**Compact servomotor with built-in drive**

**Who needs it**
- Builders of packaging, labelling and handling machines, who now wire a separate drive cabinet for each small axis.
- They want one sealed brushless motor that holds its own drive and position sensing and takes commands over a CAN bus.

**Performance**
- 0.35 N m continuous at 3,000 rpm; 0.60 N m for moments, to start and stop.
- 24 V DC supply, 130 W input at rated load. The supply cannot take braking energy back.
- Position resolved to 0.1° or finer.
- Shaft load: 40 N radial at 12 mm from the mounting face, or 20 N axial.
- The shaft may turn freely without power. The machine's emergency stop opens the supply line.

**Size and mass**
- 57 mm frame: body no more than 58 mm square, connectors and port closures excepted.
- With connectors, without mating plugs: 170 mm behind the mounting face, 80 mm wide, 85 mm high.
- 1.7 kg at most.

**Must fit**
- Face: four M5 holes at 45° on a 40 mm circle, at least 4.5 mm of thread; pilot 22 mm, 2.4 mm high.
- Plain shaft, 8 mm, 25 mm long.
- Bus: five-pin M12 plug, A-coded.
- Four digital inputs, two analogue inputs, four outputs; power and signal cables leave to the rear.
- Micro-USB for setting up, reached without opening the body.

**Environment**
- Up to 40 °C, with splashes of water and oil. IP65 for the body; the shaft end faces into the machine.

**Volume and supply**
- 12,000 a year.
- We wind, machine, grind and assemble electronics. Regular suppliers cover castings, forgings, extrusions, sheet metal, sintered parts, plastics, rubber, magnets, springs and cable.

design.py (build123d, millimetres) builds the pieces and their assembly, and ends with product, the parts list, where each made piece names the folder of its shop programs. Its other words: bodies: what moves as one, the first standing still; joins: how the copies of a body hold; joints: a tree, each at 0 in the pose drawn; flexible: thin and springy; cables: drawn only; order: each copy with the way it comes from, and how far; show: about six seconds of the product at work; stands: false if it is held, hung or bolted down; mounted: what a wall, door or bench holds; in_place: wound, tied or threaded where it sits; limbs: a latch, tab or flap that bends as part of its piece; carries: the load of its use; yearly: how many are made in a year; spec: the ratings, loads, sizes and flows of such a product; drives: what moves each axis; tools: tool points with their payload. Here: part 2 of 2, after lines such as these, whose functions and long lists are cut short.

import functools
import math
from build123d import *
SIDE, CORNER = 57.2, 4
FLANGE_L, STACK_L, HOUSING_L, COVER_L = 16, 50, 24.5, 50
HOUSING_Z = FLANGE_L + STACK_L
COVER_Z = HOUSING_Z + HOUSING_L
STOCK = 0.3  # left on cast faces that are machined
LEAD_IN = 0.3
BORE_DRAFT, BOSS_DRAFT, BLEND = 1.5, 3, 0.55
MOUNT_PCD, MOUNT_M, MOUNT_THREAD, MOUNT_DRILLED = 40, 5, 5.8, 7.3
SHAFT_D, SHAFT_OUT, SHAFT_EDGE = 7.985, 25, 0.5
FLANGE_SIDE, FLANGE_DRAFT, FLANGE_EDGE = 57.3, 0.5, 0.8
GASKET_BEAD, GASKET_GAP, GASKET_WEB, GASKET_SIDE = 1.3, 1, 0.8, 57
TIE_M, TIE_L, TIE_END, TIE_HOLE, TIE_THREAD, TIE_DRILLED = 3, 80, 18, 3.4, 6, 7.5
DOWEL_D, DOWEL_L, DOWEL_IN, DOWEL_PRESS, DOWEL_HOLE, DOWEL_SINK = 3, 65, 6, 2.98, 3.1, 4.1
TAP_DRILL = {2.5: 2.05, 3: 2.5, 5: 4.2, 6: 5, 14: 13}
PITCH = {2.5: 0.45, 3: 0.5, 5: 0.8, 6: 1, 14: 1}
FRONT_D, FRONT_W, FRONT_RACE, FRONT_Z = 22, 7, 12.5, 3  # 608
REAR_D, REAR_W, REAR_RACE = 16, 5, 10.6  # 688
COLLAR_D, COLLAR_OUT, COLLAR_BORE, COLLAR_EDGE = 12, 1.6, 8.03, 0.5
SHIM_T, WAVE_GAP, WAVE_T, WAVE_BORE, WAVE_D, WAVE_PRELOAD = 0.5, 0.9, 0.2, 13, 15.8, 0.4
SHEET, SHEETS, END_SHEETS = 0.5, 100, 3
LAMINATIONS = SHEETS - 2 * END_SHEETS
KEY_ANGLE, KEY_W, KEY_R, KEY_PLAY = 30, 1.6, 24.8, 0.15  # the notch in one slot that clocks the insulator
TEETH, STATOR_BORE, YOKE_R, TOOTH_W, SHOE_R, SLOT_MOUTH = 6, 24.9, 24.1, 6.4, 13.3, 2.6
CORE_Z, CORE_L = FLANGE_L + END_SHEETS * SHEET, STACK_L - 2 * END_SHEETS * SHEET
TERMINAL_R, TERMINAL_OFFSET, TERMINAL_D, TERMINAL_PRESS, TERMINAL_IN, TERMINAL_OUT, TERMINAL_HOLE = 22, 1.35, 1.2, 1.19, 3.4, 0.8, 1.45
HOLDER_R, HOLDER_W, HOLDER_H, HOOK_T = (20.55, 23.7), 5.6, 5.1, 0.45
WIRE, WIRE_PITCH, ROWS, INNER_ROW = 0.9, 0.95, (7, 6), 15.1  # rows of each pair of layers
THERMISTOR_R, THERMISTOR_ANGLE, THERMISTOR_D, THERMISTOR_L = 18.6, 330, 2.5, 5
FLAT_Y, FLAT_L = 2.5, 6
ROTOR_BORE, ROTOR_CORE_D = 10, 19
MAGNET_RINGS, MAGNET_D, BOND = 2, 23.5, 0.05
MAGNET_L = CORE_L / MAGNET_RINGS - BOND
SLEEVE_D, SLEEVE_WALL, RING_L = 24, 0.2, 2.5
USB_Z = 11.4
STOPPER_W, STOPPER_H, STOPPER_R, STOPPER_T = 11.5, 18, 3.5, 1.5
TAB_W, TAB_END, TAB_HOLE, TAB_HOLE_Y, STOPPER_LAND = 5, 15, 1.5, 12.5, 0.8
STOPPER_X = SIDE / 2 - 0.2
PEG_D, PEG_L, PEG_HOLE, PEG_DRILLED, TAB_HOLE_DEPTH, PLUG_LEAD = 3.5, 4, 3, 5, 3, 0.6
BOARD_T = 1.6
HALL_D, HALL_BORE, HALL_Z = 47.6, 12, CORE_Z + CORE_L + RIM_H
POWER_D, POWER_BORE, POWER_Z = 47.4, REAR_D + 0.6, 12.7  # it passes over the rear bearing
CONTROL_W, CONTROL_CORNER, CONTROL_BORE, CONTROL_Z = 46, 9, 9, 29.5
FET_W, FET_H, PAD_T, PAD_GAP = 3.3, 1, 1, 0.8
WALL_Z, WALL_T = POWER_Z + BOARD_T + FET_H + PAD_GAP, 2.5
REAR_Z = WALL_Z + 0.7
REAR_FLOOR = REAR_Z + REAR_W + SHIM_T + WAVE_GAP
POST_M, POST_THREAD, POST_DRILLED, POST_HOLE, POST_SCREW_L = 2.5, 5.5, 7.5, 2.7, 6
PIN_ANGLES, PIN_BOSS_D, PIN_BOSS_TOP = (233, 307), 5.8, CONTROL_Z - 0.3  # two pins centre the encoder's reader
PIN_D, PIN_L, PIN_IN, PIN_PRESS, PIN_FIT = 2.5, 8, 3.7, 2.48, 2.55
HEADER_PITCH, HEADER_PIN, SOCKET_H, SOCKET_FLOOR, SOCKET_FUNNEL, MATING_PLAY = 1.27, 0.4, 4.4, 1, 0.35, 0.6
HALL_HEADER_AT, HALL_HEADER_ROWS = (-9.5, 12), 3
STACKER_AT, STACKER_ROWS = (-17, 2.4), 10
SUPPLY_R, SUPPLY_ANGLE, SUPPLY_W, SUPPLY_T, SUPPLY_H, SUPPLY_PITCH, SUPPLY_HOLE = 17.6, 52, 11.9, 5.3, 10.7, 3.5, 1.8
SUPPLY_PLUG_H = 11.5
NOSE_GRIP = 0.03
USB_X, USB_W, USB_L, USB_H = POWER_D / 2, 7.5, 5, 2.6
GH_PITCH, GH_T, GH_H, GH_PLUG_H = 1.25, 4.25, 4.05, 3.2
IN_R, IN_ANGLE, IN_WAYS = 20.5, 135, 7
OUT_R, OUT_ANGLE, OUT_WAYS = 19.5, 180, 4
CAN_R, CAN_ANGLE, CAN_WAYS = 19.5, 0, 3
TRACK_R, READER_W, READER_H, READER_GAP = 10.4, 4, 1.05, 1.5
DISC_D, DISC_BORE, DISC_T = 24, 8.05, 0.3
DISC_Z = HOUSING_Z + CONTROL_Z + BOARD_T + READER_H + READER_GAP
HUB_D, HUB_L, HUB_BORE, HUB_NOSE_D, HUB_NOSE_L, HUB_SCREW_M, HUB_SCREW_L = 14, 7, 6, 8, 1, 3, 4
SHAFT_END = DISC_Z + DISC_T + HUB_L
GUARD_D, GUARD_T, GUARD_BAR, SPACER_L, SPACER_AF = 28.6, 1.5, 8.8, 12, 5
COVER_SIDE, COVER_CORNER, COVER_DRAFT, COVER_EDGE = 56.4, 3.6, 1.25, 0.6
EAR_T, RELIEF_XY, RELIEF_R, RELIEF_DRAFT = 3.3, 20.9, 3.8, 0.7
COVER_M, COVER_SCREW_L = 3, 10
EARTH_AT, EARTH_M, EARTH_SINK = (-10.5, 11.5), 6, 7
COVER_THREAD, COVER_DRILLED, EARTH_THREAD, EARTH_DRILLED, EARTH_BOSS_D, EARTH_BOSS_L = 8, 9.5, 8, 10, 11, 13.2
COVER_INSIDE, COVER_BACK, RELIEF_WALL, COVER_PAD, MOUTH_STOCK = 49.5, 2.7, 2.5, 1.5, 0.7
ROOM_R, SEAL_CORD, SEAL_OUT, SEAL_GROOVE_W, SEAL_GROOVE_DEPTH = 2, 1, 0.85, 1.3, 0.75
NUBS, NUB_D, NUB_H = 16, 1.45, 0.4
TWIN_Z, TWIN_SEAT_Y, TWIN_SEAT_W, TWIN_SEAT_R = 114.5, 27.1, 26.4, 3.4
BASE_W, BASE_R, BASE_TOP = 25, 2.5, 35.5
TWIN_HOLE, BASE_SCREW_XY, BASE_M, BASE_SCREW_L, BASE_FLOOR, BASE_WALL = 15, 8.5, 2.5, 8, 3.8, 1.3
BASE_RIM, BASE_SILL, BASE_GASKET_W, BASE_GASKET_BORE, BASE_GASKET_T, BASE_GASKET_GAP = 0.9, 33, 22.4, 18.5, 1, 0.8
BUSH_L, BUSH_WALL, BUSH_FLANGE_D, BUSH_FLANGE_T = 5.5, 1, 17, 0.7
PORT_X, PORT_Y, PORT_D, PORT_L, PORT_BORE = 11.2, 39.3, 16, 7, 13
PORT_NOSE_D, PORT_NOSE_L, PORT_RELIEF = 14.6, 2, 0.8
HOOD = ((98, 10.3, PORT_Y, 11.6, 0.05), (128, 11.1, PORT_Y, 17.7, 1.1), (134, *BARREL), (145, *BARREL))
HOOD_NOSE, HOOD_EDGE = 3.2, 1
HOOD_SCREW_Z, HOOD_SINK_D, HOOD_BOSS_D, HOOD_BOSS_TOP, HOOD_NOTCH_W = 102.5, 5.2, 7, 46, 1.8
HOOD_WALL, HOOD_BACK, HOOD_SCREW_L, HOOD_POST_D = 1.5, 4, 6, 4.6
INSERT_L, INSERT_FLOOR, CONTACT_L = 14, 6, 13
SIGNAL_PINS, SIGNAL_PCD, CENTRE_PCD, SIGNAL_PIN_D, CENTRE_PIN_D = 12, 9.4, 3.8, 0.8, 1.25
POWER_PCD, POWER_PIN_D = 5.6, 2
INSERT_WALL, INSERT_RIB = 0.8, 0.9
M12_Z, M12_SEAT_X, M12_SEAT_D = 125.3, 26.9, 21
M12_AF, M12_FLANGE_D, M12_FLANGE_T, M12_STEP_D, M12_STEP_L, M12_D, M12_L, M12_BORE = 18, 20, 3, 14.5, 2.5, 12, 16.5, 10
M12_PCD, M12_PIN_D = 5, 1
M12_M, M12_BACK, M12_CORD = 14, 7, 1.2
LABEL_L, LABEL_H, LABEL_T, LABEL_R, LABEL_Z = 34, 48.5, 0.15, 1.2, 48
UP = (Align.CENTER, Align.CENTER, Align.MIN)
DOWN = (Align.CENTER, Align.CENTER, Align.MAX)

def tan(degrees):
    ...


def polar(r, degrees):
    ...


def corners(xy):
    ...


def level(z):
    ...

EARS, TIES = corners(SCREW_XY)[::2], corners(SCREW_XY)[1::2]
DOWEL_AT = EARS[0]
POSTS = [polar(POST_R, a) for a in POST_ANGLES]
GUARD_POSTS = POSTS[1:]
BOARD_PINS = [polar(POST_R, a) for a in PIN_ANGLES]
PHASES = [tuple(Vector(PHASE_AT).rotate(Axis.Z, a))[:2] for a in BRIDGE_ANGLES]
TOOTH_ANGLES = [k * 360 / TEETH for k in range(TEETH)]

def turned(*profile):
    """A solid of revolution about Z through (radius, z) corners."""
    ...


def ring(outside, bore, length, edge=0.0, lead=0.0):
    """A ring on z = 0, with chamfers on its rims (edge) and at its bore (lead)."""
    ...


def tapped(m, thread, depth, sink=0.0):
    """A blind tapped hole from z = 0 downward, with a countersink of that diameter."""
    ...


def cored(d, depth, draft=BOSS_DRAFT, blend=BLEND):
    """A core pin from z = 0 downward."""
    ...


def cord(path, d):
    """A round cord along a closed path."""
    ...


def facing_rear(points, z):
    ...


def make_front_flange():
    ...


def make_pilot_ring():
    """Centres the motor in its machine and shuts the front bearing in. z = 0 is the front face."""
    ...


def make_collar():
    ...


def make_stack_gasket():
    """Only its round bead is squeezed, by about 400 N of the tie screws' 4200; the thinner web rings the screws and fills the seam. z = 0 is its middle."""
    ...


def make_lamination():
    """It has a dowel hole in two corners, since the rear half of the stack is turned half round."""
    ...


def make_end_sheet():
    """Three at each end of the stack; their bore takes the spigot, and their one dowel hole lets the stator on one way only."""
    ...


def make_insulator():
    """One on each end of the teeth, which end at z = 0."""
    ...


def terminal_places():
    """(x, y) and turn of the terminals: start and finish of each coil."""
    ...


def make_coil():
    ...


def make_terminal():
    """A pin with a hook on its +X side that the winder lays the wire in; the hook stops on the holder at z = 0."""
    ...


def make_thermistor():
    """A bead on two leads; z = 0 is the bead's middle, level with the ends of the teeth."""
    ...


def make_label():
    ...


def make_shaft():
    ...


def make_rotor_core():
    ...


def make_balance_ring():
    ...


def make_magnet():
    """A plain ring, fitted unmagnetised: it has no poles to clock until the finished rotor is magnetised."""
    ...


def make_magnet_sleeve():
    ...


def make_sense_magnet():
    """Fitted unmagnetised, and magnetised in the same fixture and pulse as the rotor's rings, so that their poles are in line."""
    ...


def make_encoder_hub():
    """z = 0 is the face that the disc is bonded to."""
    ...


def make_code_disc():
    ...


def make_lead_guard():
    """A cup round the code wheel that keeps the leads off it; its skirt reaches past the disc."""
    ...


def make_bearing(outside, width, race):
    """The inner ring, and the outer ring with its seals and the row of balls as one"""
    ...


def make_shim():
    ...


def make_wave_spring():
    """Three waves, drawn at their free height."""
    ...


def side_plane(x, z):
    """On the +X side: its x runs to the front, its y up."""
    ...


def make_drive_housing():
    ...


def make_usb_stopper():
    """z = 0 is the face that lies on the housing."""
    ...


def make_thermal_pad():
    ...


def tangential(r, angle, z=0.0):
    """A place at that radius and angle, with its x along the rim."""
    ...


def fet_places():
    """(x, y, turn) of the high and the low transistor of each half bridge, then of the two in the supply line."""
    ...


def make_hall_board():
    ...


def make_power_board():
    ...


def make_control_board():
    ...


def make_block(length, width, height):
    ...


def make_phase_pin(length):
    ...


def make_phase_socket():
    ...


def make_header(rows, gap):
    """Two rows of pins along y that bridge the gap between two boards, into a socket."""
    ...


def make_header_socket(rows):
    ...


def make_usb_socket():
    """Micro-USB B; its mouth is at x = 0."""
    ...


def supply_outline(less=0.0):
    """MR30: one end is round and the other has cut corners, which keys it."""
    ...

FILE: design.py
def make_supply_socket():
    with BuildPart() as socket:
        extrude(supply_outline(), amount=SUPPLY_H)
        extrude(Pos(0, 0, SUPPLY_H) * supply_outline(0.6), amount=-5.5, mode=Mode.SUBTRACT)
        with GridLocations(SUPPLY_PITCH, 0, 3, 1):
            Cylinder(SUPPLY_HOLE / 2 - 0.1, BOARD_T + 0.6, align=DOWN)
    return socket.part


def make_supply_plug():
    with BuildPart() as plug:
        extrude(supply_outline(), amount=SUPPLY_PLUG_H)
        extrude(supply_outline(0.6 - NOSE_GRIP), amount=-5.3)
    return plug.part


def gh_nose(ways, more=0.0):
    """The part of a GH plug that enters its socket; the rib keys it."""
    with BuildSketch() as nose:
        Rectangle(ways * GH_PITCH + 1 + 2 * more, GH_T - 1.8 + 2 * more)
        Rectangle(2, GH_T / 2 - 0.4, align=(Align.CENTER, Align.MIN))
    return nose.sketch


def make_gh_socket(ways):
    with BuildPart() as socket:
        Box(ways * GH_PITCH + 3.25, GH_T, GH_H, align=UP)
        extrude(Pos(0, 0, GH_H) * gh_nose(ways), amount=-3, mode=Mode.SUBTRACT)
    return socket.part


def make_gh_plug(ways):
    with BuildPart() as plug:
        Box(ways * GH_PITCH + 1.25, GH_T - 0.4, GH_PLUG_H, align=UP)
        extrude(gh_nose(ways, NOSE_GRIP), amount=-2.9)
    return plug.part


# ---------------------------------------------------------------- Rear cover


def top_plane(y, z):
    """On the top: its x is the motor's, its y runs to the front."""
    return Plane((0, y, z), x_dir=(1, 0, 0), z_dir=(0, 1, 0))


def mouth_outline(more=0.0):
    """The cover's inside at its mouth, with the walls of the four reliefs"""
    with BuildSketch() as outline:
        Rectangle(COVER_INSIDE - 2 * ROOM_R, COVER_INSIDE - 2 * ROOM_R)
        with Locations(*corners(RELIEF_XY - RELIEF_WALL - ROOM_R + 10)):
            RectangleRounded(20, 20, RELIEF_R + RELIEF_WALL + ROOM_R, mode=Mode.SUBTRACT)
        offset(amount=ROOM_R + more)
    return outline.sketch


@functools.cache
def cover_room():
    """The cover's inside"""
    floor = COVER_L - COVER_BACK
    inside = COVER_INSIDE / 2
    with BuildPart() as room:
        with BuildSketch(level(-MOUTH_STOCK)):
            add(mouth_outline())
        extrude(amount=floor + MOUTH_STOCK, taper=COVER_DRAFT)
        fillet(room.faces().sort_by(Axis.Z)[-1].edges(), BLEND)
        # Pads behind both connectors, and the boss of the earth screw
        for turn, width, centre in ((0, M12_SEAT_D, M12_Z), (90, BASE_W, TWIN_Z)):
            length = floor - (centre - COVER_Z - width / 2)
            with BuildSketch(level(floor)):
                with PolarLocations(inside - floor * tan(COVER_DRAFT) - COVER_PAD + 5, 1, turn):
                    RectangleRounded(10, width + 2, 1.5)
            extrude(amount=-length, taper=COVER_DRAFT, mode=Mode.SUBTRACT)
        with Locations((*EARTH_AT, floor)):
            add(cored(EARTH_BOSS_D + 1, EARTH_BOSS_L - COVER_BACK), mode=Mode.SUBTRACT)
        fillet(room.faces().sort_by(Axis.Z)[-1].inner_wires()[0].edges(), BLEND)
    return room.part


@functools.cache
def cover_casting():
    with BuildPart() as casting:
        with BuildSketch() as rim:
            RectangleRounded(COVER_SIDE, COVER_SIDE, COVER_CORNER)
        extrude(amount=COVER_L, taper=COVER_DRAFT)
        # Reliefs for the four corner screws; those of the tie screws run out at the rim, the others leave an ear
        with BuildSketch(level(EAR_T)):
            with Locations(*corners(RELIEF_XY + 10)):
                RectangleRounded(20, 20, RELIEF_R)
        extrude(amount=COVER_L, taper=-RELIEF_DRAFT, mode=Mode.SUBTRACT)
        chamfer(casting.faces().sort_by(Axis.Z)[-1].edges(), COVER_EDGE)
        extrude(rim.sketch, amount=-MOUTH_STOCK)
        with BuildSketch(level(EAR_T)):
            with Locations(*corners(RELIEF_XY + 10)[1::2]):
                RectangleRounded(20, 20, RELIEF_R)
        extrude(amount=-EAR_T - MOUTH_STOCK, taper=RELIEF_DRAFT, mode=Mode.SUBTRACT)
        add(cover_room(), mode=Mode.SUBTRACT)
        with Locations((*EARTH_AT, COVER_L)):
            add(cored(TAP_DRILL[EARTH_M] - 2 * STOCK, EARTH_DRILLED), mode=Mode.SUBTRACT)
    return casting.part


def make_rear_cover():
    with BuildPart() as cover:
        add(cover_casting())
        split(bisect_by=Plane.XY)
        with Locations(*facing_rear(EARS, EAR_T)):
            Hole(TIE_HOLE / 2, EAR_T)
        with Locations((*EARTH_AT, COVER_L)):
            add(tapped(EARTH_M, EARTH_THREAD, EARTH_DRILLED, EARTH_SINK), mode=Mode.SUBTRACT)
        # Seat of the twin connector
        top = top_plane(TWIN_SEAT_Y, TWIN_Z - COVER_Z)
        with BuildSketch(top):
            RectangleRounded(TWIN_SEAT_W, TWIN_SEAT_W, TWIN_SEAT_R)
        extrude(amount=2, mode=Mode.SUBTRACT)
        with BuildSketch(top):
            Circle(TWIN_HOLE / 2)
            with Locations(*corners(BASE_SCREW_XY)):
                Circle(BASE_M / 2)
        extrude(amount=-7, mode=Mode.SUBTRACT)
        # Seat of the M12 connector
        side = side_plane(M12_SEAT_X, M12_Z - COVER_Z)
        with BuildSketch(side):
            Circle(M12_SEAT_D / 2)
        extrude(amount=2, mode=Mode.SUBTRACT)
        with BuildSketch(side):
            Circle(M12_M / 2)
        extrude(amount=-7, mode=Mode.SUBTRACT)
    return cover.part


def make_cover_seal():
    """A round cord, moulded to the shape of its groove; nubs wider than the groove keep it there. z = 0 is its middle."""
    path = mouth_outline(SEAL_OUT).wire()
    with BuildPart() as seal:
        add(cord(path, SEAL_CORD))
        with Locations(*[path @ ((k + 0.5) / NUBS) for k in range(NUBS)]):
            Cylinder(NUB_D / 2, NUB_H)
    return seal.part


# ---------------------------------------------------------------- Bought connectors

HOOD_FRONT, HOOD_REAR = HOOD[0][0], HOOD[-1][0]
HOOD_SCREW_Y = HOOD_BOSS_TOP - 2.1
HOOD_POST_Y = HOOD_SCREW_Y - 2
HOOD_FLOOR_Y = HOOD[0][2] - HOOD[0][3] / 2


def make_twin_gasket():
    with BuildPart() as gasket:
        with BuildSketch():
            RectangleRounded(BASE_GASKET_W, BASE_GASKET_W, BASE_R - BASE_WALL)
            Circle(BASE_GASKET_BORE / 2, mode=Mode.SUBTRACT)
            with Locations(*corners(BASE_SCREW_XY)):
                Circle(POST_HOLE / 2, mode=Mode.SUBTRACT)
        extrude(amount=BASE_GASKET_T)
    return gasket.part


def make_twin_base():
    """Stands on z = 0; its y runs to the front."""
    post = (0, TWIN_Z - HOOD_SCREW_Z)
    with BuildPart() as base:
        with BuildSketch():
            RectangleRounded(BASE_W, BASE_W, BASE_R)
        extrude(amount=BASE_TOP - TWIN_SEAT_Y)
        with BuildSketch():  # the rim bears on the cover and sets the gasket's squeeze
            RectangleRounded(BASE_W - 2 * BASE_RIM, BASE_W - 2 * BASE_RIM, BASE_R - BASE_RIM)
        extrude(amount=BASE_GASKET_GAP, mode=Mode.SUBTRACT)
        with BuildSketch(level(BASE_FLOOR)):
            RectangleRounded(BASE_W - 2 * BASE_WALL, BASE_W - 2 * BASE_WALL, BASE_R - BASE_WALL)
        extrude(amount=BASE_TOP, mode=Mode.SUBTRACT)
        with BuildSketch(level(BASE_SILL - TWIN_SEAT_Y)):  # the leads come in over the rear wall
            Rectangle(BASE_W - 2 * BASE_R, BASE_W, align=(Align.CENTER, Align.MAX))
        extrude(amount=BASE_TOP - BASE_SILL, mode=Mode.SUBTRACT)
        # The post for the hood's screw stands on the front wall, and overhangs it inside the hood
        with BuildSketch(level(BASE_FLOOR)):
            with Locations(post):
                Circle(HOOD_POST_D / 2)
            Rectangle(BASE_W, BASE_W, mode=Mode.INTERSECT)
        extrude(amount=BASE_TOP - TWIN_SEAT_Y - BASE_FLOOR)
        with Locations((*post, HOOD_POST_Y - TWIN_SEAT_Y)):
            Cylinder(HOOD_POST_D / 2, HOOD_POST_Y - HOOD_FLOOR_Y, align=DOWN)
        with Locations((*post, HOOD_POST_Y - TWIN_SEAT_Y)):
            Cylinder(BASE_M / 2, HOOD_SCREW_L, align=DOWN, mode=Mode.SUBTRACT)
        Hole(TWIN_HOLE / 2)
        with Locations(*corners(BASE_SCREW_XY)):
            Hole(POST_HOLE / 2)
    return base.part


def make_bushing():
    """Lines the hole in the cover; its flange lies on z = 0, shut in by the base."""
    outside = TWIN_HOLE / 2 - 0.05
    bore = outside - BUSH_WALL
    with BuildPart() as bushing:
        add(turned((bore, -BUSH_L), (outside, -BUSH_L), (outside, 0), (BUSH_FLANGE_D / 2, 0), (BUSH_FLANGE_D / 2, BUSH_FLANGE_T), (bore, BUSH_FLANGE_T)))
        fillet([e for e in bushing.edges().filter_by(GeomType.CIRCLE) if abs(e.radius - bore) < 1e-6], BLEND)
    return bushing.part


def hood_section(x, y, d, dip, wall):
    """Two barrels at x either side, and a hollow arc above and below that is tangent to both; all drawn in by wall."""
    hollow = (x * x + dip * dip) / (2 * dip) - d / 2
    lean, r = x / (hollow + d / 2), d / 2 - wall
    touch_x, touch_y = x - r * lean, r * math.sqrt(1 - lean * lean)
    with BuildSketch() as section:
        with BuildLine():
            for side in (1, -1):
                ThreePointArc((side * touch_x, y - side * touch_y), (side * (x + r), y), (side * touch_x, y + side * touch_y))
                ThreePointArc((side * touch_x, y + side * touch_y), (0, y + side * (r - dip)), (-side * touch_x, y + side * touch_y))
        make_face()
    return section.sketch


def hood_body(wall=0, back=0):
    """The hood's outside, or the room within a wall and a back of these thicknesses."""
    with BuildPart() as body:
        for z, *sizes in HOOD:
            with BuildSketch(level(min(max(z, HOOD_FRONT + wall), HOOD_REAR - back) - HOOD_REAR)):
                add(hood_section(*sizes, wall))
        loft(ruled=True)
        fillet(body.faces().sort_by(Axis.Z)[0].edges(), HOOD_NOSE - wall)
        if not wall:
            fillet(body.faces().sort_by(Axis.Z)[-1].edges(), HOOD_EDGE)
    return body.part


def make_twin_hood():
    """z = 0 is the face that the two M16 x 0.75 ports stand on."""
    screw = lambda y: top_plane(y, HOOD_SCREW_Z - HOOD_REAR)
    rim, nose, thread_end = PORT_D / 2, PORT_NOSE_D / 2, PORT_L - PORT_NOSE_L
    with BuildPart() as hood:
        add(hood_body())
        add(hood_body(HOOD_WALL, HOOD_BACK), mode=Mode.SUBTRACT)
        with Locations((-PORT_X, PORT_Y), (PORT_X, PORT_Y)):
            add(turned((0, 0), (nose, 0), (nose, PORT_RELIEF / 2), (rim, PORT_RELIEF), (rim, thread_end - LEAD_IN), (nose, thread_end + LEAD_IN),
                       (nose, PORT_L - LEAD_IN), (nose - LEAD_IN, PORT_L), (0, PORT_L)))
            Hole(PORT_BORE / 2, PORT_L)
        # The screw is sunk in the nose's edge; a drain notch parts the rim round its head into two nibs
        with BuildSketch(screw(HOOD_POST_Y)):
            Circle(HOOD_BOSS_D / 2)
        extrude(amount=HOOD_BOSS_TOP - HOOD_POST_Y)
        with Locations(screw(HOOD_BOSS_TOP)):
            CounterBoreHole(POST_HOLE / 2, HOOD_SINK_D / 2, HOOD_BOSS_TOP - HOOD_SCREW_Y, 5)
        with BuildSketch(screw(HOOD_SCREW_Y)):
            Rectangle(HOOD_NOTCH_W, HOOD_BOSS_D, align=(Align.CENTER, Align.MIN))
        extrude(amount=HOOD_BOSS_TOP - HOOD_SCREW_Y, mode=Mode.SUBTRACT)
        # Opening for the base and its post
        with BuildSketch(top_plane(BASE_TOP, TWIN_Z - HOOD_REAR)):
            RectangleRounded(BASE_W, BASE_W, BASE_R)
        extrude(amount=-10, mode=Mode.SUBTRACT)
        with BuildSketch(screw(HOOD_POST_Y)):
            Circle(HOOD_POST_D / 2)
        extrude(amount=-15, mode=Mode.SUBTRACT)
    return hood.part


SIGNAL_CONTACTS = [polar(SIGNAL_PCD / 2, 165 - 360 * k / SIGNAL_PINS) for k in range(SIGNAL_PINS)]
CENTRE_CONTACTS = [polar(CENTRE_PCD / 2, a) for a in (120, 0, 240)]
POWER_CONTACTS = [polar(POWER_PCD / 2, a) for a in (330, 210, 90)]
M12_CONTACTS = [*[polar(M12_PCD / 2, a) for a in (45, 135, 225, 315)], (0, 0)]


def make_insert(d, length, floor, key, *contacts, ribs=0):
    """The keyed plastic cup of a port, with holes for each (places, diameter) of contacts, and ribs between the outer ones."""
    with BuildPart() as insert:
        Cylinder(d / 2, length, align=UP)
        with BuildSketch(level(floor)):
            Circle(d / 2 - INSERT_WALL)
            if ribs:
                with PolarLocations(d / 2 - INSERT_WALL, ribs):
                    RegularPolygon(INSERT_RIB, 4, mode=Mode.SUBTRACT)
            with PolarLocations(d / 2 - 1, 1, key):
                Rectangle(1.2, 1.2, mode=Mode.SUBTRACT)
        extrude(amount=length, mode=Mode.SUBTRACT)
        for places, pin in contacts:
            with Locations(*places):
                Hole(pin / 2)
    return insert.part


def make_contact(d, length):
    with BuildPart() as contact:
        Cylinder(d / 2, length, align=UP)
        chamfer(contact.edges().sort_by(Axis.Z)[-1], d / 4)
    return contact.part


def make_m12_shell():
    """z = 0 lies on the cover; M12 x 1 in front, M14 x 1 behind."""
    neck, rim = M12_FLANGE_T + M12_STEP_L, M12_D / 2
    with BuildPart() as shell:
        add(turned((0, -M12_BACK), (M12_M / 2 - 0.6, -M12_BACK), (M12_M / 2, 0.6 - M12_BACK), (M12_M / 2, 0), (M12_FLANGE_D / 2, 0),
                   (M12_FLANGE_D / 2, M12_FLANGE_T - 0.5), (M12_FLANGE_D / 2 - 0.8, M12_FLANGE_T), (M12_STEP_D / 2, M12_FLANGE_T), (M12_STEP_D / 2, neck - 0.7),
                   (M12_STEP_D / 2 - 0.7, neck), (rim, neck), (rim, M12_L - 0.5), (rim - 0.5, M12_L), (0, M12_L)))
        with BuildSketch(level(-M12_BACK)):
            RegularPolygon(M12_AF / 2, 6, major_radius=False)
        extrude(amount=M12_BACK + M12_L, mode=Mode.INTERSECT)
        Hole(M12_BORE / 2)
        add(ring(M12_M + 2.7 * M12_CORD, M12_M, 0.8 * M12_CORD), mode=Mode.SUBTRACT)  # O-ring groove
    return shell.part


def make_o_ring(bore, cord):
    with BuildPart() as seal:
        Torus((bore + cord) / 2, cord / 2)
    return seal.part


# ---------------------------------------------------------------- Screws and pins


def make_screw(m, length, head_d, head_h, key=0.0):
    """A socket cap screw with that key, or without one a pan head screw with a cross recess."""
    with BuildPart() as screw:
        Cylinder(m / 2, length, align=DOWN)
        chamfer(screw.edges().sort_by(Axis.Z)[0], 0.12 * m)
        Cylinder(head_d / 2, head_h, align=UP)
        fillet(screw.edges().sort_by(Axis.Z)[-1], 0.1 * m if key else 0.45 * head_h)
        with BuildSketch(level(head_h)):
            if key:
                RegularPolygon(key / 2, 6, major_radius=False)
            else:
                Rectangle(m, 0.25 * m)
                Rectangle(0.25 * m, m)
        extrude(amount=-0.55 * head_h, mode=Mode.SUBTRACT)
    return screw.part


def make_set_screw():
    with BuildPart() as screw:
        Cylinder(HUB_SCREW_M / 2, HUB_SCREW_L, align=DOWN)
        chamfer(screw.edges().sort_by(Axis.Z)[0], 0.36)
        with BuildSketch():
            RegularPolygon(0.75, 6, major_radius=False)
        extrude(amount=-1.56, mode=Mode.SUBTRACT)
    return screw.part


def make_spacer():
    with BuildPart() as spacer:
        Cylinder(POST_M / 2, POST_SCREW_L, align=DOWN)
        with BuildSketch():
            RegularPolygon(SPACER_AF / 2, 6, major_radius=False)
        extrude(amount=SPACER_L)
        with Locations((0, 0, SPACER_L)):
            Hole(POST_M / 2, POST_SCREW_L)
    return spacer.part


def make_dowel(d, length):
    with BuildPart() as dowel:
        Cylinder(d / 2, length, align=UP)
        chamfer(dowel.edges().filter_by(GeomType.CIRCLE), d / 10)
    return dowel.part


# ---------------------------------------------------------------- Assembly

MOTOR = Plane((0, 0, FLANGE_SIDE / 2), x_dir=(-1, 0, 0), z_dir=(0, 1, 0)).location
FLIP = Rot(0, 180, 0)
POWER_FRONT = HOUSING_Z + POWER_Z
POWER_REAR = POWER_FRONT + BOARD_T
CONTROL_FRONT = HOUSING_Z + CONTROL_Z
CONTROL_REAR = CONTROL_FRONT + BOARD_T
HALL_GAP = POWER_FRONT - HALL_Z - BOARD_T
INSERT_Z = HOOD_REAR + PORT_L - 0.5 - INSERT_L
M12_INSERT_L = M12_BACK + M12_L - 0.2


def at(z, xy=(0, 0), turn=0.0):
    return MOTOR * Location((*xy, z), turn)


def on_top(y, z=TWIN_Z):
    return MOTOR * top_plane(y, z).location


def on_side(x, z):
    return MOTOR * side_plane(x, z).location


SIGNAL_PORT, POWER_PORT = at(INSERT_Z, (-PORT_X, PORT_Y)), at(INSERT_Z, (PORT_X, PORT_Y))
BUS_PORT = on_side(M12_SEAT_X - M12_BACK, M12_Z)
SUPPLY_PLUG = MOTOR * tangential(SUPPLY_R, SUPPLY_ANGLE, POWER_REAR + SUPPLY_H)
IN_PLUG = MOTOR * tangential(IN_R, IN_ANGLE, CONTROL_REAR + GH_H)
OUT_PLUG = MOTOR * tangential(OUT_R, OUT_ANGLE, CONTROL_REAR + GH_H)
CAN_PLUG = MOTOR * tangential(CAN_R, CAN_ANGLE, CONTROL_REAR + GH_H)

if __name__ == "__main__":
    lamination, end_sheet, coil, insulator, magnet = make_lamination(), make_end_sheet(), make_coil(), make_insulator(), make_magnet()
    gasket, balance_ring, fet = make_stack_gasket(), make_balance_ring(), make_block(FET_W, FET_W, FET_H)
    front_inner, front_outer = make_bearing(FRONT_D, FRONT_W, FRONT_RACE)
    rear_inner, rear_outer = make_bearing(REAR_D, REAR_W, REAR_RACE)
    phase_pin, phase_socket = make_phase_pin(HALL_GAP - MATING_PLAY), make_phase_socket()
    tie_screw, cover_screw = make_screw(TIE_M, TIE_L, 5.5, 3, 2.5), make_screw(COVER_M, COVER_SCREW_L, 5.6, 2.4)
    board_screw, base_screw = make_screw(POST_M, POST_SCREW_L, 5, 2.1), make_screw(BASE_M, BASE_SCREW_L, 4.5, 2.5, 2)
    signal_pin, centre_pin, power_pin = (make_contact(d, CONTACT_L) for d in (SIGNAL_PIN_D, CENTRE_PIN_D, POWER_PIN_D))
    bus_pin, spacer = make_contact(M12_PIN_D, M12_INSERT_L - 1.5), make_spacer()
    terminal, board_pin = make_terminal(), make_dowel(PIN_D, PIN_L)
    assembly = Compound(children=[
        at(0) * make_front_flange(),  # Front flange-1
        at(0) * make_pilot_ring(),  # Pilot ring-1
        at(FRONT_Z) * front_inner,  # Front bearing inner ring-1
        at(FRONT_Z) * front_outer,  # Front bearing outer ring-1
        at(FLANGE_L - DOWEL_IN, DOWEL_AT) * make_dowel(DOWEL_D, DOWEL_L),  # Dowel-1
        at(FLANGE_L - GASKET_GAP / 2) * gasket,  # Stack gasket-1
        at(HOUSING_Z + GASKET_GAP / 2) * gasket,  # Stack gasket-2
        *[at(z + k * SHEET) * end_sheet for z in (FLANGE_L, CORE_Z + CORE_L) for k in range(END_SHEETS)],  # End sheet
        *[at(CORE_Z + k * SHEET, turn=180 * (2 * k // LAMINATIONS)) * lamination for k in range(LAMINATIONS)],  # Lamination
        at(CORE_Z, turn=2 * KEY_ANGLE) * FLIP * insulator,  # Insulator-1
        at(CORE_Z + CORE_L) * insulator,  # Insulator-2
        *[at(CORE_Z + CORE_L + HOLDER_H, p, turn) * terminal for p, turn in terminal_places()],  # Winding terminal
        *[at(CORE_Z, turn=a) * coil for a in TOOTH_ANGLES],  # Coil
        at(CORE_Z + CORE_L, polar(THERMISTOR_R, THERMISTOR_ANGLE), THERMISTOR_ANGLE) * make_thermistor(),  # Thermistor-1
        on_side(SIDE / 2, LABEL_Z) * make_label(),  # Label-1
        at(0) * make_shaft(),  # Shaft-1
        at(-COLLAR_OUT) * make_collar(),  # Collar-1
        at(CORE_Z) * make_rotor_core(),  # Rotor core-1
        *[at(z) * balance_ring for z in (CORE_Z - RING_L, CORE_Z + CORE_L)],  # Balance ring
        *[at(CORE_Z + k * MAGNET_L) * magnet for k in range(MAGNET_RINGS)],  # Rotor magnet
        at(CORE_Z - RING_L / 2) * make_magnet_sleeve(),  # Magnet sleeve-1
        at(CORE_Z + CORE_L + RING_L) * make_sense_magnet(),  # Sense magnet-1
        at(HALL_Z) * make_hall_board(),  # Hall board-1
        *[at(HALL_Z + BOARD_T, p) * phase_pin for p in PHASES],  # Phase pin
        at(HALL_Z + BOARD_T, HALL_HEADER_AT) * make_header(HALL_HEADER_ROWS, HALL_GAP),  # Hall header-1
        at(HOUSING_Z) * make_drive_housing(),  # Drive housing-1
        at(HOUSING_Z + REAR_Z) * rear_inner,  # Rear bearing inner ring-1
        at(HOUSING_Z + REAR_Z) * rear_outer,  # Rear bearing outer ring-1
        at(HOUSING_Z + REAR_Z + REAR_W) * make_shim(),  # Shim-1
        at(HOUSING_Z + REAR_FLOOR - WAVE_GAP - WAVE_PRELOAD / 2) * make_wave_spring(),  # Wave spring-1
        *[at(COVER_Z, p) * tie_screw for p in TIES],  # Tie screw
        on_side(STOPPER_X, HOUSING_Z + USB_Z) * make_usb_stopper(),  # USB stopper-1
        at(HOUSING_Z + WALL_Z - PAD_T) * make_thermal_pad(),  # Thermal pad-1
        at(POWER_FRONT) * make_power_board(),  # Power board-1
        *[at(POWER_REAR, (x, y), turn) * fet for x, y, turn in fet_places()],  # MOSFET
        *[at(POWER_FRONT, p) * FLIP * phase_socket for p in PHASES],  # Phase socket
        at(POWER_FRONT, HALL_HEADER_AT) * FLIP * make_header_socket(HALL_HEADER_ROWS),  # Hall socket-1
        at(POWER_FRONT, (USB_X, 0)) * Rot(180, 0, 0) * make_usb_socket(),  # USB socket-1
        MOTOR * tangential(SUPPLY_R, SUPPLY_ANGLE, POWER_REAR) * make_supply_socket(),  # Supply socket-1
        at(POWER_REAR, STACKER_AT) * make_header(STACKER_ROWS, CONTROL_FRONT - POWER_REAR),  # Stacking header-1
        *[at(POWER_FRONT, p) * FLIP * board_screw for p in POSTS],  # Board screw
        *[at(HOUSING_Z + PIN_BOSS_TOP - PIN_IN, p) * board_pin for p in BOARD_PINS],  # Board pin
        at(CONTROL_FRONT) * make_control_board(),  # Control board-1
        at(CONTROL_FRONT, STACKER_AT) * FLIP * make_header_socket(STACKER_ROWS),  # Stacking socket-1
        MOTOR * tangential(IN_R, IN_ANGLE, CONTROL_REAR) * make_gh_socket(IN_WAYS),  # Signal socket-1
        MOTOR * tangential(OUT_R, OUT_ANGLE, CONTROL_REAR) * make_gh_socket(OUT_WAYS),  # Output socket-1
        MOTOR * tangential(CAN_R, CAN_ANGLE, CONTROL_REAR) * make_gh_socket(CAN_WAYS),  # Bus socket-1
        at(CONTROL_REAR, (TRACK_R, 0)) * make_block(READER_W, READER_W, READER_H),  # Encoder reader-1
        at(CONTROL_REAR, POSTS[0]) * board_screw,  # Board screw-4
        *[at(CONTROL_REAR, p) * spacer for p in GUARD_POSTS],  # Spacer
        at(CONTROL_REAR + SPACER_L) * make_lead_guard(),  # Lead guard-1
        *[at(CONTROL_REAR + SPACER_L + GUARD_T, p) * board_screw for p in GUARD_POSTS],  # Guard screw
        at(DISC_Z) * make_code_disc(),  # Code disc-1
        at(DISC_Z + DISC_T) * make_encoder_hub(),  # Encoder hub-1

        at(SHAFT_END - HUB_L / 2, (0, -FLAT_Y - HUB_SCREW_L)) * Rot(90, 0, 0) * make_set_screw(),  # Hub screw-1
        SUPPLY_PLUG * make_supply_plug(),  # Supply plug-1
        IN_PLUG * make_gh_plug(IN_WAYS),  # Signal plug-1
        OUT_PLUG * make_gh_plug(OUT_WAYS),  # Output plug-1
        CAN_PLUG * make_gh_plug(CAN_WAYS),  # Bus plug-1
        at(COVER_Z - SEAL_GROOVE_DEPTH / 2) * make_cover_seal(),  # Cover seal-1
        at(COVER_Z) * make_rear_cover(),  # Rear cover-1
        *[at(COVER_Z + EAR_T, p) * cover_screw for p in EARS],  # Cover screw
        on_top(TWIN_SEAT_Y) * make_bushing(),  # Lead bushing-1
        on_top(TWIN_SEAT_Y) * make_twin_gasket(),  # Connector gasket-1
        on_top(TWIN_SEAT_Y) * make_twin_base(),  # Connector base-1
        *[on_top(TWIN_SEAT_Y + BASE_FLOOR) * Pos(p) * base_screw for p in corners(BASE_SCREW_XY)],  # Base screw
        at(HOOD_REAR) * make_twin_hood(),  # Connector hood-1
        on_top(HOOD_SCREW_Y, HOOD_SCREW_Z) * board_screw,  # Hood screw-1
        SIGNAL_PORT * make_insert(PORT_BORE, INSERT_L, INSERT_FLOOR, 180, (SIGNAL_CONTACTS, SIGNAL_PIN_D), (CENTRE_CONTACTS, CENTRE_PIN_D), ribs=SIGNAL_PINS),  # Signal insert-1
        *[SIGNAL_PORT * Pos(p) * signal_pin for p in SIGNAL_CONTACTS],  # Signal contact
        *[SIGNAL_PORT * Pos(p) * centre_pin for p in CENTRE_CONTACTS],  # Centre contact
        POWER_PORT * make_insert(PORT_BORE, INSERT_L, INSERT_FLOOR, 270, (POWER_CONTACTS, POWER_PIN_D)),  # Power insert-1
        *[POWER_PORT * Pos(p) * power_pin for p in POWER_CONTACTS],  # Power contact
        on_side(M12_SEAT_X, M12_Z) * make_m12_shell(),  # M12 shell-1
        BUS_PORT * make_insert(M12_BORE, M12_INSERT_L, M12_INSERT_L - 9, 90, (M12_CONTACTS, M12_PIN_D)),  # M12 insert-1
        *[BUS_PORT * Pos(p) * bus_pin for p in M12_CONTACTS],  # M12 contact
        on_side(M12_SEAT_X + 0.4 * M12_CORD, M12_Z) * make_o_ring(M12_M, M12_CORD),  # M12 O-ring-1
    ])

# ---------------------------------------------------------------- Product


def copies(name, count, first=1):
    return [f"{name}-{k}" for k in range(first, first + count)]


def world(place, *point):
    return [round(v, 2) for v in (place * Pos(*point)).position]


def male(m, length):
    return {"male": True, "d": m, "pitch": PITCH[m], "from": [0, 0, 0], "to": [0, 0, -length]}


def female(m, start, end):
    return {"male": False, "d": m, "pitch": PITCH[m], "from": start, "to": end}


def wire(d, colour, *way):
    """A lead through (point, direction) pairs."""
    return {"d": d, "finish": f"{colour} plastic", "through": [["frame", point, direction] for point, direction in way]}


def port_lead(d, colour, contact, x, z, turn, plug, lift=0.0):
    """From a contact down through the bushing at (x, z), round a loop of radius turn (negative: toward -X) that lies lift above its plug, to that plug."""
    y, rear = plug[2] - AXIS[2] + lift, TWIN_Z + abs(turn) + 1
    down = [(world(MOTOR, x, height, TWIN_Z + z), BELOW) for height in (TWIN_SEAT_Y + BASE_FLOOR, TWIN_SEAT_Y - BUSH_L)]
    return wire(d, colour, (contact, FRONT), *down, (world(MOTOR, x, y, rear), REAR), (world(MOTOR, x + turn, y, rear + abs(turn)), LEFT if turn > 0 else RIGHT),
                (world(MOTOR, x + 2 * turn, y, rear), FRONT), (plug, FRONT))


def bus_lead(colour, contact, plug):
    """From the M12 plug across the cover and back, behind the guard."""
    y, turn = plug[2] - AXIS[2], 5.5
    return wire(1, colour, (contact, RIGHT), (world(MOTOR, 0, y, M12_Z), RIGHT), (world(MOTOR, -turn, y, M12_Z - turn), FRONT),
                (world(MOTOR, 0, y, M12_Z - 2 * turn), LEFT), (world(MOTOR, CAN_R - turn, y, M12_Z - 2 * turn), LEFT),
                (world(MOTOR, CAN_R, y, M12_Z - 3 * turn), FRONT), (plug, FRONT))


FRONT, REAR, ABOVE, BELOW, LEFT, RIGHT = [0, -1, 0], [0, 1, 0], [0, 0, 1], [0, 0, -1], [-1, 0, 0], [1, 0, 0]
AXIS = world(MOTOR, 0, 0, 0)
PAINT = "#575552 paint"
STACK = [*copies("End sheet", END_SHEETS), *copies("Lamination", LAMINATIONS), *copies("End sheet", END_SHEETS, END_SHEETS + 1)]
COILS, MAGNETS, FETS = copies("Coil", TEETH), copies("Rotor magnet", MAGNET_RINGS), copies("MOSFET", 8)
PINS = copies("Winding terminal", 2 * TEETH)
FOLD_Y = (PEG_D / 2 - TAB_HOLE_Y - STOPPER_H / 2) / 2
PLUGS = ("Supply", "Signal", "Output", "Bus")
TWIN = "twin angled M16 receptacle, 3 power contacts 16 A and 12 + 3 signal contacts"
TWIN_PARTS = ["Connector hood-1", "Signal insert-1", "Power insert-1", *copies("Signal contact", SIGNAL_PINS), *copies("Centre contact", 3), *copies("Power contact", 3)]
M12 = "M12 panel plug, 5 pins, A-coded, 60 V 4 A"
M12_PARTS = ["M12 shell-1", "M12 insert-1", *copies("M12 contact", 5)]
gh_way = lambda k, ways: ((k - (ways - 1) / 2) * GH_PITCH, 0, GH_PLUG_H)


def step(names, way, travel):
    return {"put": [names] if isinstance(names, str) else names, "from": way, "travel": travel}


product = {
    "name": "Brushless servomotor with built-in drive, 57 mm square",
    "yearly": 12000,
    "pieces": {
        "Front flange": {"folder": "front_flange", "material": "aluminium A380", "finish": PAINT},
        "Drive housing": {"folder": "drive_housing", "material": "aluminium A380", "finish": PAINT},
        "Rear cover": {"folder": "rear_cover", "material": "aluminium A380", "finish": PAINT},
        "Lamination": {"folder": "lamination", "material": "electrical steel M400-50A", "finish": "#4b4b4a paint"},
        "End sheet": {"folder": "end_sheet", "material": "electrical steel M400-50A", "finish": "#4b4b4a paint"},
        "Insulator": {"folder": "insulator", "material": "PA6-GF30 V0", "finish": "black plastic"},
        "Shaft": {"folder": "shaft", "material": "steel C45", "finish": "steel"},
        "Rotor core": {"folder": "rotor_core", "material": "free-cutting steel 11SMnPb30", "finish": "steel"},
        "Balance ring": {"folder": "balance_ring", "material": "brass C360", "finish": "brass"},
        "Magnet sleeve": {"folder": "magnet_sleeve", "material": "stainless steel 304", "finish": "stainless steel"},
        "Collar": {"folder": "collar", "material": "brass C360", "finish": "brass"},
        "Pilot ring": {"folder": "pilot_ring", "material": "free-cutting steel 11SMnPb30", "finish": "zinc steel"},
        "Encoder hub": {"folder": "encoder_hub", "material": "aluminium 6061-T6", "finish": "aluminium"},
        "Stack gasket": {"folder": "stack_gasket", "material": "rubber NBR", "finish": "#3c3c3c rubber"},
        "Cover seal": {"folder": "cover_seal", "material": "rubber NBR", "finish": "black rubber"},
        "USB stopper": {"folder": "usb_stopper", "material": "rubber NBR", "finish": "#3c3c3c rubber"},
        "Thermal pad": {"folder": "thermal_pad", "material": "silicone", "finish": "#7f9fc0 rubber"},
        "Lead guard": {"folder": "lead_guard", "material": "PA6-GF30 V0", "finish": "black plastic"},
        "Label": {"folder": "label", "material": "PET", "finish": "white plastic"},
        "Hall board": {"folder": "hall_board", "material": "FR4", "finish": "green plastic"},
        "Power board": {"folder": "power_board", "material": "FR4", "finish": "green plastic"},
        "Control board": {"folder": "control_board", "material": "FR4", "finish": "green plastic"},
        "Coil": {"bought": f"enamelled winding wire {WIRE} mm, class F, off the spool", "material": "copper", "finish": "copper", "flexible": True},
        "Winding terminal": {"bought": f"tinned winding terminal pin {TERMINAL_D} mm with wire hook and barbed shank, 12 A", "material": "brass", "finish": "nickel"},
        "Thermistor": {"bought": f"NTC bead thermistor 10 kilohm, {THERMISTOR_D} mm, 155 C", "finish": "black plastic", "grams": 0.1},
        # Both bearings are ordered with C3 clearance, 8 to 23 microns, of which the k5 seats take about 6
        "Front bearing inner ring": {"bought": "BEARING 608"},
        "Front bearing outer ring": {"bought": "BEARING 608"},
        "Rear bearing inner ring": {"bought": "BEARING 688"},
        "Rear bearing outer ring": {"bought": "BEARING 688"},
        # The shim is chosen from 0.2 to 0.8, in steps of 0.1, to suit the stack's length
        "Shim": {"bought": f"shim washer {WAVE_BORE} x {WAVE_D} x {SHIM_T}", "material": "spring steel", "finish": "steel"},
        "Wave spring": {"bought": f"wave spring washer {WAVE_BORE} x {WAVE_D} x {WAVE_T}, 13 N at {WAVE_GAP} high", "material": "spring steel", "finish": "blackened steel", "flexible": True},
        "Rotor magnet": {"bought": f"radially oriented neodymium ring magnet N35SH, {MAGNET_D} x {ROTOR_CORE_D + 2 * BOND:g} x {MAGNET_L:g}, unmagnetised",
                         "material": "steel", "finish": "nickel", "grams": 25.8},
        "Sense magnet": {"bought": "isotropic bonded neodymium ring magnet, unmagnetised", "material": "steel", "finish": "dark grey plastic", "grams": 4},
        "Code disc": {"bought": "reflective code disc, 1024 lines", "material": "stainless steel 304", "finish": "chrome"},
        "Encoder reader": {"bought": "reflective optical encoder 3.3 V 25 mA, channels A, B and index, for a gap of 1 to 2 mm", "finish": "black plastic", "grams": 0.1},
        "MOSFET": {"bought": "MOSFET CSD19537Q3, 100 V 50 A", "finish": "black plastic", "grams": 0.03},
        "Phase pin": {"bought": "board contact pin 1.5 mm, 15 A", "material": "brass", "finish": "gold"},
        "Phase socket": {"bought": "board contact socket for 1.5 mm pins, 15 A", "material": "brass", "finish": "gold"},
        "Hall header": {"bought": "pin header 2 x 3, 1.27 mm, 1 A", "finish": "black plastic", "grams": 0.1},
        "Hall socket": {"bought": "header socket 2 x 3, 1.27 mm, 1 A", "finish": "black plastic", "grams": 0.1},
        "Stacking header": {"bought": "stacking header 2 x 10, 1.27 mm, 1 A", "finish": "black plastic", "grams": 0.8},
        "Stacking socket": {"bought": "header socket 2 x 10, 1.27 mm, 1 A", "finish": "black plastic", "grams": 0.4},
        "USB socket": {"bought": "micro-USB B socket, bottom mount, without flange", "material": "stainless steel 304", "finish": "nickel", "grams": 0.3},
        "Supply socket": {"bought": "MR30 board connector, 3 poles, 15 A, 30 A peak", "finish": "yellow plastic", "grams": 1},
        "Supply plug": {"bought": "MR30 cable plug, 3 poles, 15 A, 30 A peak", "finish": "yellow plastic", "grams": 1},
        "Signal socket": {"bought": "GH socket, 7 ways, 1 A", "finish": "white plastic", "grams": 0.3},
        "Signal plug": {"bought": "GH plug, 7 ways, 1 A", "finish": "white plastic", "grams": 0.2},
        "Output socket": {"bought": "GH socket, 4 ways, 1 A", "finish": "white plastic", "grams": 0.2},
        "Output plug": {"bought": "GH plug, 4 ways, 1 A", "finish": "white plastic", "grams": 0.1},
        "Bus socket": {"bought": "GH socket, 3 ways, 1 A", "finish": "white plastic", "grams": 0.2},
        "Bus plug": {"bought": "GH plug, 3 ways, 1 A", "finish": "white plastic", "grams": 0.1},
        "Lead bushing": {"bought": f"flanged nylon cable bushing for a {TWIN_HOLE} mm hole", "material": "PA6", "finish": "white plastic"},
        "Connector gasket": {"bought": "flange gasket of the twin M16 receptacle", "material": "rubber NBR", "finish": "black rubber"},
        "Connector base": {"bought": "flange base 25 x 25 of the twin M16 receptacle", "material": "zinc", "finish": "#202122 paint",
                           "threads": [female(BASE_M, [0, TWIN_Z - HOOD_SCREW_Z, HOOD_POST_Y - TWIN_SEAT_Y], [0, TWIN_Z - HOOD_SCREW_Z, HOOD_POST_Y - TWIN_SEAT_Y - HOOD_SCREW_L])]},
        "Connector hood": {"bought": TWIN, "material": "zinc", "finish": "#202122 paint"},
        "Signal insert": {"bought": TWIN, "material": "PBT-GF30 V0", "finish": "white plastic"},
        "Power insert": {"bought": TWIN, "material": "PBT-GF30 V0", "finish": "white plastic"},
        "Signal contact": {"bought": TWIN, "material": "brass", "finish": "gold"},
        "Centre contact": {"bought": TWIN, "material": "brass", "finish": "gold"},
        "Power contact": {"bought": TWIN, "material": "brass", "finish": "gold"},
        "M12 shell": {"bought": M12, "material": "brass", "finish": "nickel",
                      "threads": [male(M12_M, M12_BACK)]},
        "M12 insert": {"bought": M12, "material": "PA6-GF30 V0", "finish": "black plastic"},
        "M12 contact": {"bought": M12, "material": "brass", "finish": "gold"},
        "M12 O-ring": {"bought": f"ORING {M12_M}x{M12_CORD}"},
        "Spacer": {"bought": f"hexagon spacer M{POST_M} x {SPACER_L}, male and female", "material": "brass", "finish": "nickel",
                   "threads": [male(POST_M, POST_SCREW_L), female(POST_M, [0, 0, SPACER_L], [0, 0, SPACER_L - POST_SCREW_L])]},
        "Dowel": {"bought": f"ISO2338 {DOWEL_D}x{DOWEL_L}"},
        "Board pin": {"bought": f"ISO2338 {PIN_D}x{PIN_L}"},
        "Tie screw": {"bought": f"extra-long socket cap screw M{TIE_M} x {TIE_L}, class 8.8, threaded for {TIE_END}", "material": "steel", "finish": "zinc steel",
                      "threads": [{**male(TIE_M, TIE_L), "from": [0, 0, TIE_END - TIE_L]}]},
        "Cover screw": {"bought": f"ISO7045 M{COVER_M}x{COVER_SCREW_L}"},
        "Board screw": {"bought": f"ISO7045 M{POST_M}x{POST_SCREW_L}"},
        "Guard screw": {"bought": f"ISO7045 M{POST_M}x{POST_SCREW_L}"},
        "Base screw": {"bought": f"ISO4762 M{BASE_M}x{BASE_SCREW_L}"},
        "Hood screw": {"bought": f"ISO7045 M{BASE_M}x{HOOD_SCREW_L}"},
        "Hub screw": {"bought": f"ISO4026 M{HUB_SCREW_M}x{HUB_SCREW_L}"},
    },
    "bodies": {
        "frame": ["Front flange-1"],
        "rotor": ["Shaft-1", "Collar-1", "Rotor core-1", *copies("Balance ring", 2), *MAGNETS, "Magnet sleeve-1", "Sense magnet-1",
                  "Front bearing inner ring-1", "Rear bearing inner ring-1", "Encoder hub-1", "Code disc-1", "Hub screw-1"],
    },
    "joins": [
        # The sheets leave the die interlocked; the varnish that the wound stator is impregnated with then bonds and seals them, and beds the thermistor
        *[[a, b, "glue"] for a, b in zip(STACK, STACK[1:])],
        ["Insulator-1", "Lamination-1", "glue"], ["Insulator-2", f"Lamination-{LAMINATIONS}", "glue"],
        *[[pin, "Insulator-2", "press"] for pin in PINS],
        *[[COILS[k // 2], pin, "solder"] for k, pin in enumerate(PINS)],
        ["Thermistor-1", COILS[0], "glue"], ["Thermistor-1", COILS[-1], "glue"],
        ["Label-1", f"Lamination-{LAMINATIONS * 2 // 3}", "glue"],
        # The pilot ring is pressed in with retaining compound, and every screw, both spacers and the M12 plug take a medium thread-locker
        ["Pilot ring-1", "Front flange-1", "press"], ["Dowel-1", "Front flange-1", "press"], *[[pin, "Drive housing-1", "press"] for pin in copies("Board pin", 2)],
        *[[part, "Shaft-1", "press"] for part in ("Balance ring-1", "Rotor core-1", "Front bearing inner ring-1", "Rear bearing inner ring-1")],
        *[[part, "Shaft-1", "glue"] for part in ("Collar-1", "Balance ring-2")],
        *[[magnet, "Rotor core-1", "glue"] for magnet in MAGNETS],
        *[["Magnet sleeve-1", magnet, "glue"] for magnet in MAGNETS],
        ["Sense magnet-1", "Balance ring-2", "glue"], ["Code disc-1", "Encoder hub-1", "glue"],
        *[[part, "Hall board-1", "solder"] for part in (*PINS, *copies("Phase pin", 3), "Hall header-1", "Thermistor-1")],
        *[[part, "Power board-1", "solder"] for part in (*FETS, *copies("Phase socket", 3), "Hall socket-1", "USB socket-1", "Supply socket-1", "Stacking header-1")],
        *[[part, "Control board-1", "solder"] for part in ("Stacking socket-1", "Signal socket-1", "Output socket-1", "Bus socket-1", "Encoder reader-1")],
        # The supply plug holds by its contacts' springs and the GH plugs by a latch; all four unplug by hand
        *[[f"{name} plug-1", f"{name} socket-1", "press"] for name in PLUGS],
        # The pad clings by its own tack until the transistors squeeze it
        ["Thermal pad-1", "Drive housing-1", "glue"],
        ["USB stopper-1", "Drive housing-1", "press"],
        ["M12 insert-1", "M12 shell-1", "press"], *[[contact, "M12 insert-1", "press"] for contact in copies("M12 contact", 5)],
    ],
    "joints": [{"name": "shaft", "type": "hinge", "on": "frame", "moves": "rotor", "at": AXIS, "axis": REAR}],
    # The stopper's flap is peeled out of the port and folds down on its tab, to reach the USB socket
    "limbs": [{"name": "USB flap", "of": "USB stopper-1", "box": [[-STOPPER_W, FOLD_Y, -PEG_L], [STOPPER_W, STOPPER_H, 2 * STOPPER_T]],
               "at": world(on_side(STOPPER_X, HOUSING_Z + USB_Z), 0, FOLD_Y, STOPPER_T), "axis": FRONT, "range": [0, 90]}],
    # 46 turns a phase give 0.053 N m for each ampere of peak current when warm: 6.6 A rated, 11.4 A for a moment.
    # Rated torque at 3000 rpm takes 13 V of the 13.4 that a 24 V supply gives a phase.
    "drives": [{"joint": "shaft", "by": ["Coil-1", "Rotor magnet-1"], "rated": 0.35, "peak": 0.6, "speed": 18000, "brake": False}],
    "tools": [{"on": "Shaft-1", "at": world(MOTOR, 0, 0, -12), "payload_kg": 4}],
    # Rails: the line, 9 to 56 V (24 V, 5.4 A rated, 13 A peak), fused in the machine, from the power port by two 1.5 mm2 leads to the power board;
    #   VM, the line behind MOSFET-7 and MOSFET-8 in parallel, for the bridges and the chopper; an ideal-diode controller on the power board
    #   shuts the two when current turns back or the leads are swapped;
    #   VL, the line behind a plain diode and a 1 A fuse on the power board, 0.3 A, for both step-down converters and the outputs;
    #   8 V, 0.1 A, from the power board's step-down converter, for the gate drivers; 3.3 V, 0.03 A, from its linear regulator, for the
    #   Hall sensors and current amplifiers; 3.3 V, 0.15 A, from the control board's step-down converter, for logic, encoder and CAN.
    # Motor: three half bridges on the power board, through the phase pins to the Hall board, which joins the coils in star.
    # Braking: at 57 V a chopper on the power board switches the power port's third contact to VM. The machine's ballast resistor, 15 ohm from
    #   there to minus, then takes 217 W, against 188 W at peak torque and 3000 rpm. If VM still rises, the bridge shorts the winding at 59 V.
    # Hall sensors and the thermistors of winding and bridge: by the Hall header and the stacking header to the microcontroller. Encoder: on the control board.
    # Four digital inputs, two analogue inputs and ground: seven leads from the signal port; four 50 mA outputs: four more. CAN: three leads from the M12 plug.
    #   Each of the two ground leads has a fuse on the control board. The body is earthed at the tapped hole in its rear face.
    # No holding brake or fan is fitted; an emergency stop opens a contactor in the machine's supply line.
    # Each plug of the twin connector passes the bushing end first. The loops let the cover come 35 mm off, to reach the four plugs.
    "cables": [
        *[port_lead(d, colour, world(POWER_PORT, *POWER_CONTACTS[k], 0), x, z, 6.7, world(SUPPLY_PLUG, side * SUPPLY_PITCH, 0, SUPPLY_PLUG_H))
          for k, d, colour, x, z, side in ((0, 2.2, "red", 4.2, 0.8, 1), (1, 2.2, "black", 1.9, 0.8, 0), (2, 1.8, "orange", 0.8, -1.2, -1))],
        *[port_lead(0.9, "grey", world(SIGNAL_PORT, *SIGNAL_CONTACTS[k], 0), 1.2 * (k % 4 - 4), 1.2 * (k // 4), -5, world(IN_PLUG, *gh_way(k, IN_WAYS)))
          for k in range(IN_WAYS)],
        *[port_lead(0.9, "grey", world(SIGNAL_PORT, *SIGNAL_CONTACTS[IN_WAYS + k], 0), 1.2 * (k - 4), -1.2, -5.5, world(OUT_PLUG, *gh_way(k, OUT_WAYS)), 5)
          for k in range(OUT_WAYS)],
        *[bus_lead(colour, world(BUS_PORT, *M12_CONTACTS[2 + k], 0), world(CAN_PLUG, *gh_way(k, CAN_WAYS))) for k, colour in enumerate(("black", "white", "blue"))],
    ],
    "order": [
        {"group": "sensor ring", "steps": [{"put": ["Hall board-1"]}, step([*copies("Phase pin", 3), "Hall header-1"], REAR, 10), step("Thermistor-1", FRONT, 10)]},
        # The die builds the stack, one sheet a stroke, and it is handled as one piece from then on
        {"group": "stack", "steps": [{"put": STACK[:1]}, *[step(sheet, REAR, 5) for sheet in STACK[1:]]]},
        {"group": "stator", "steps": [
            {"put": ["@stack"]}, step("Insulator-1", FRONT, 30), step("Insulator-2", REAR, 30), step(PINS, REAR, 10),
            *[{"put": [coil], "in_place": "wound"} for coil in COILS],
            step("@sensor ring", REAR, 15)]},
        {"group": "rotor", "steps": [
            {"put": ["Shaft-1"]}, step("Balance ring-1", REAR, 95), step("Rotor core-1", REAR, 95), *[step(magnet, REAR, 95) for magnet in MAGNETS],
            step("Balance ring-2", REAR, 50), step("Magnet sleeve-1", REAR, 95), step("Sense magnet-1", REAR, 45)]},
        # The rotor is now balanced, and one fixture, clocked by the shaft's flat, magnetises the rotor's rings and the sense magnet together
        {"group": "power stage", "steps": [
            {"put": ["Power board-1"]}, step([*FETS, "Supply socket-1", "Stacking header-1"], REAR, 15),
            step([*copies("Phase socket", 3), "Hall socket-1", "USB socket-1"], FRONT, 10)]},
        {"group": "drive", "steps": [
            # Grease keeps spring and shim in the bore until the bearing meets them
            {"put": ["Drive housing-1"]}, step("Wave spring-1", FRONT, 30), step("Shim-1", FRONT, 30), step("Thermal pad-1", FRONT, 25),
            step("@power stage", FRONT, 35), step(copies("Board screw", 3), FRONT, 25), step(copies("Board pin", 2), REAR, 10)]},
        {"group": "controller", "steps": [
            {"put": ["Control board-1"]}, step("Stacking socket-1", FRONT, 10), step(["Signal socket-1", "Output socket-1", "Bus socket-1", "Encoder reader-1"], REAR, 10)]},
        {"group": "code wheel", "steps": [{"put": ["Encoder hub-1"]}, step("Code disc-1", FRONT, 5)]},
        {"group": "bus connector", "steps": [{"put": M12_PARTS}, step("M12 O-ring-1", RIGHT, 12)]},
        {"group": "cover", "steps": [
            {"put": ["Rear cover-1"]}, step("@bus connector", LEFT, 15), step(["Lead bushing-1", "Connector gasket-1"], ABOVE, 10),
            step("Connector base-1", ABOVE, 10), step(copies("Base screw", 4), ABOVE, 25), step(TWIN_PARTS, ABOVE, 25), step("Hood screw-1", ABOVE, 15)]},
        {"put": ["Front flange-1"]},
        step(["Front bearing inner ring-1", "Front bearing outer ring-1"], FRONT, 15), step("Pilot ring-1", FRONT, 10), step("Dowel-1", REAR, 15),
        step("@rotor", REAR, 100), step("Collar-1", FRONT, 35), step("Stack gasket-1", REAR, 100), step("@stator", REAR, 100),
        step(["Rear bearing inner ring-1", "Rear bearing outer ring-1"], REAR, 30),
        step("Stack gasket-2", REAR, 45), step("@drive", REAR, 45), step(copies("Tie screw", 2), REAR, 100), step("Cover seal-1", REAR, 20),
        step("@controller", REAR, 20), step(["Board screw-4", *copies("Spacer", 2)], REAR, 20), step("@code wheel", REAR, 15), step("Hub screw-1", BELOW, 30),
        step("Lead guard-1", REAR, 15), step(copies("Guard screw", 2), REAR, 15),
        step([f"{name} plug-1" for name in PLUGS], REAR, 20),
        step("@cover", REAR, 25), step(copies("Cover screw", 2), REAR, 60), step("USB stopper-1", LEFT, 10), step("Label-1", LEFT, 10),
        # At the last test the drive measures and stores the angles of the Hall edges and the encoder's index to the poles
    ],
    "show": [{"move": {"shaft": 90}, "seconds": 0.8}, {"move": {"shaft": -90}, "seconds": 1}, {"move": {"shaft": 1440}, "seconds": 2.7, "steady": True},
             {"move": {"shaft": 0}, "seconds": 1.5}],
    "carries": [{"on": ["Shaft-1"], "newtons": 40}],
    "stands": False,
    "mounted": ["Front flange-1"],
    "spec": {
        # IP65 holds for the body; at the shaft there is only the bearing's own seal
        "grams": 1500, "volts": 24, "watts": 130, "ip": 65,
        "mates": [["Front flange-1", f"PCD {MOUNT_PCD}"], ["Front flange-1", f"M{MOUNT_M}"]],
        "loads": [{"on": "Shaft-1", "newtons": 40, "way": BELOW, "at": world(MOTOR, 0, 0, -12)},
                  {"on": "Shaft-1", "newtons": 20, "way": FRONT, "at": world(MOTOR, 0, 0, -SHAFT_OUT)},
                  {"joint": "shaft", "newton_metres": 0.6}],
    },
}
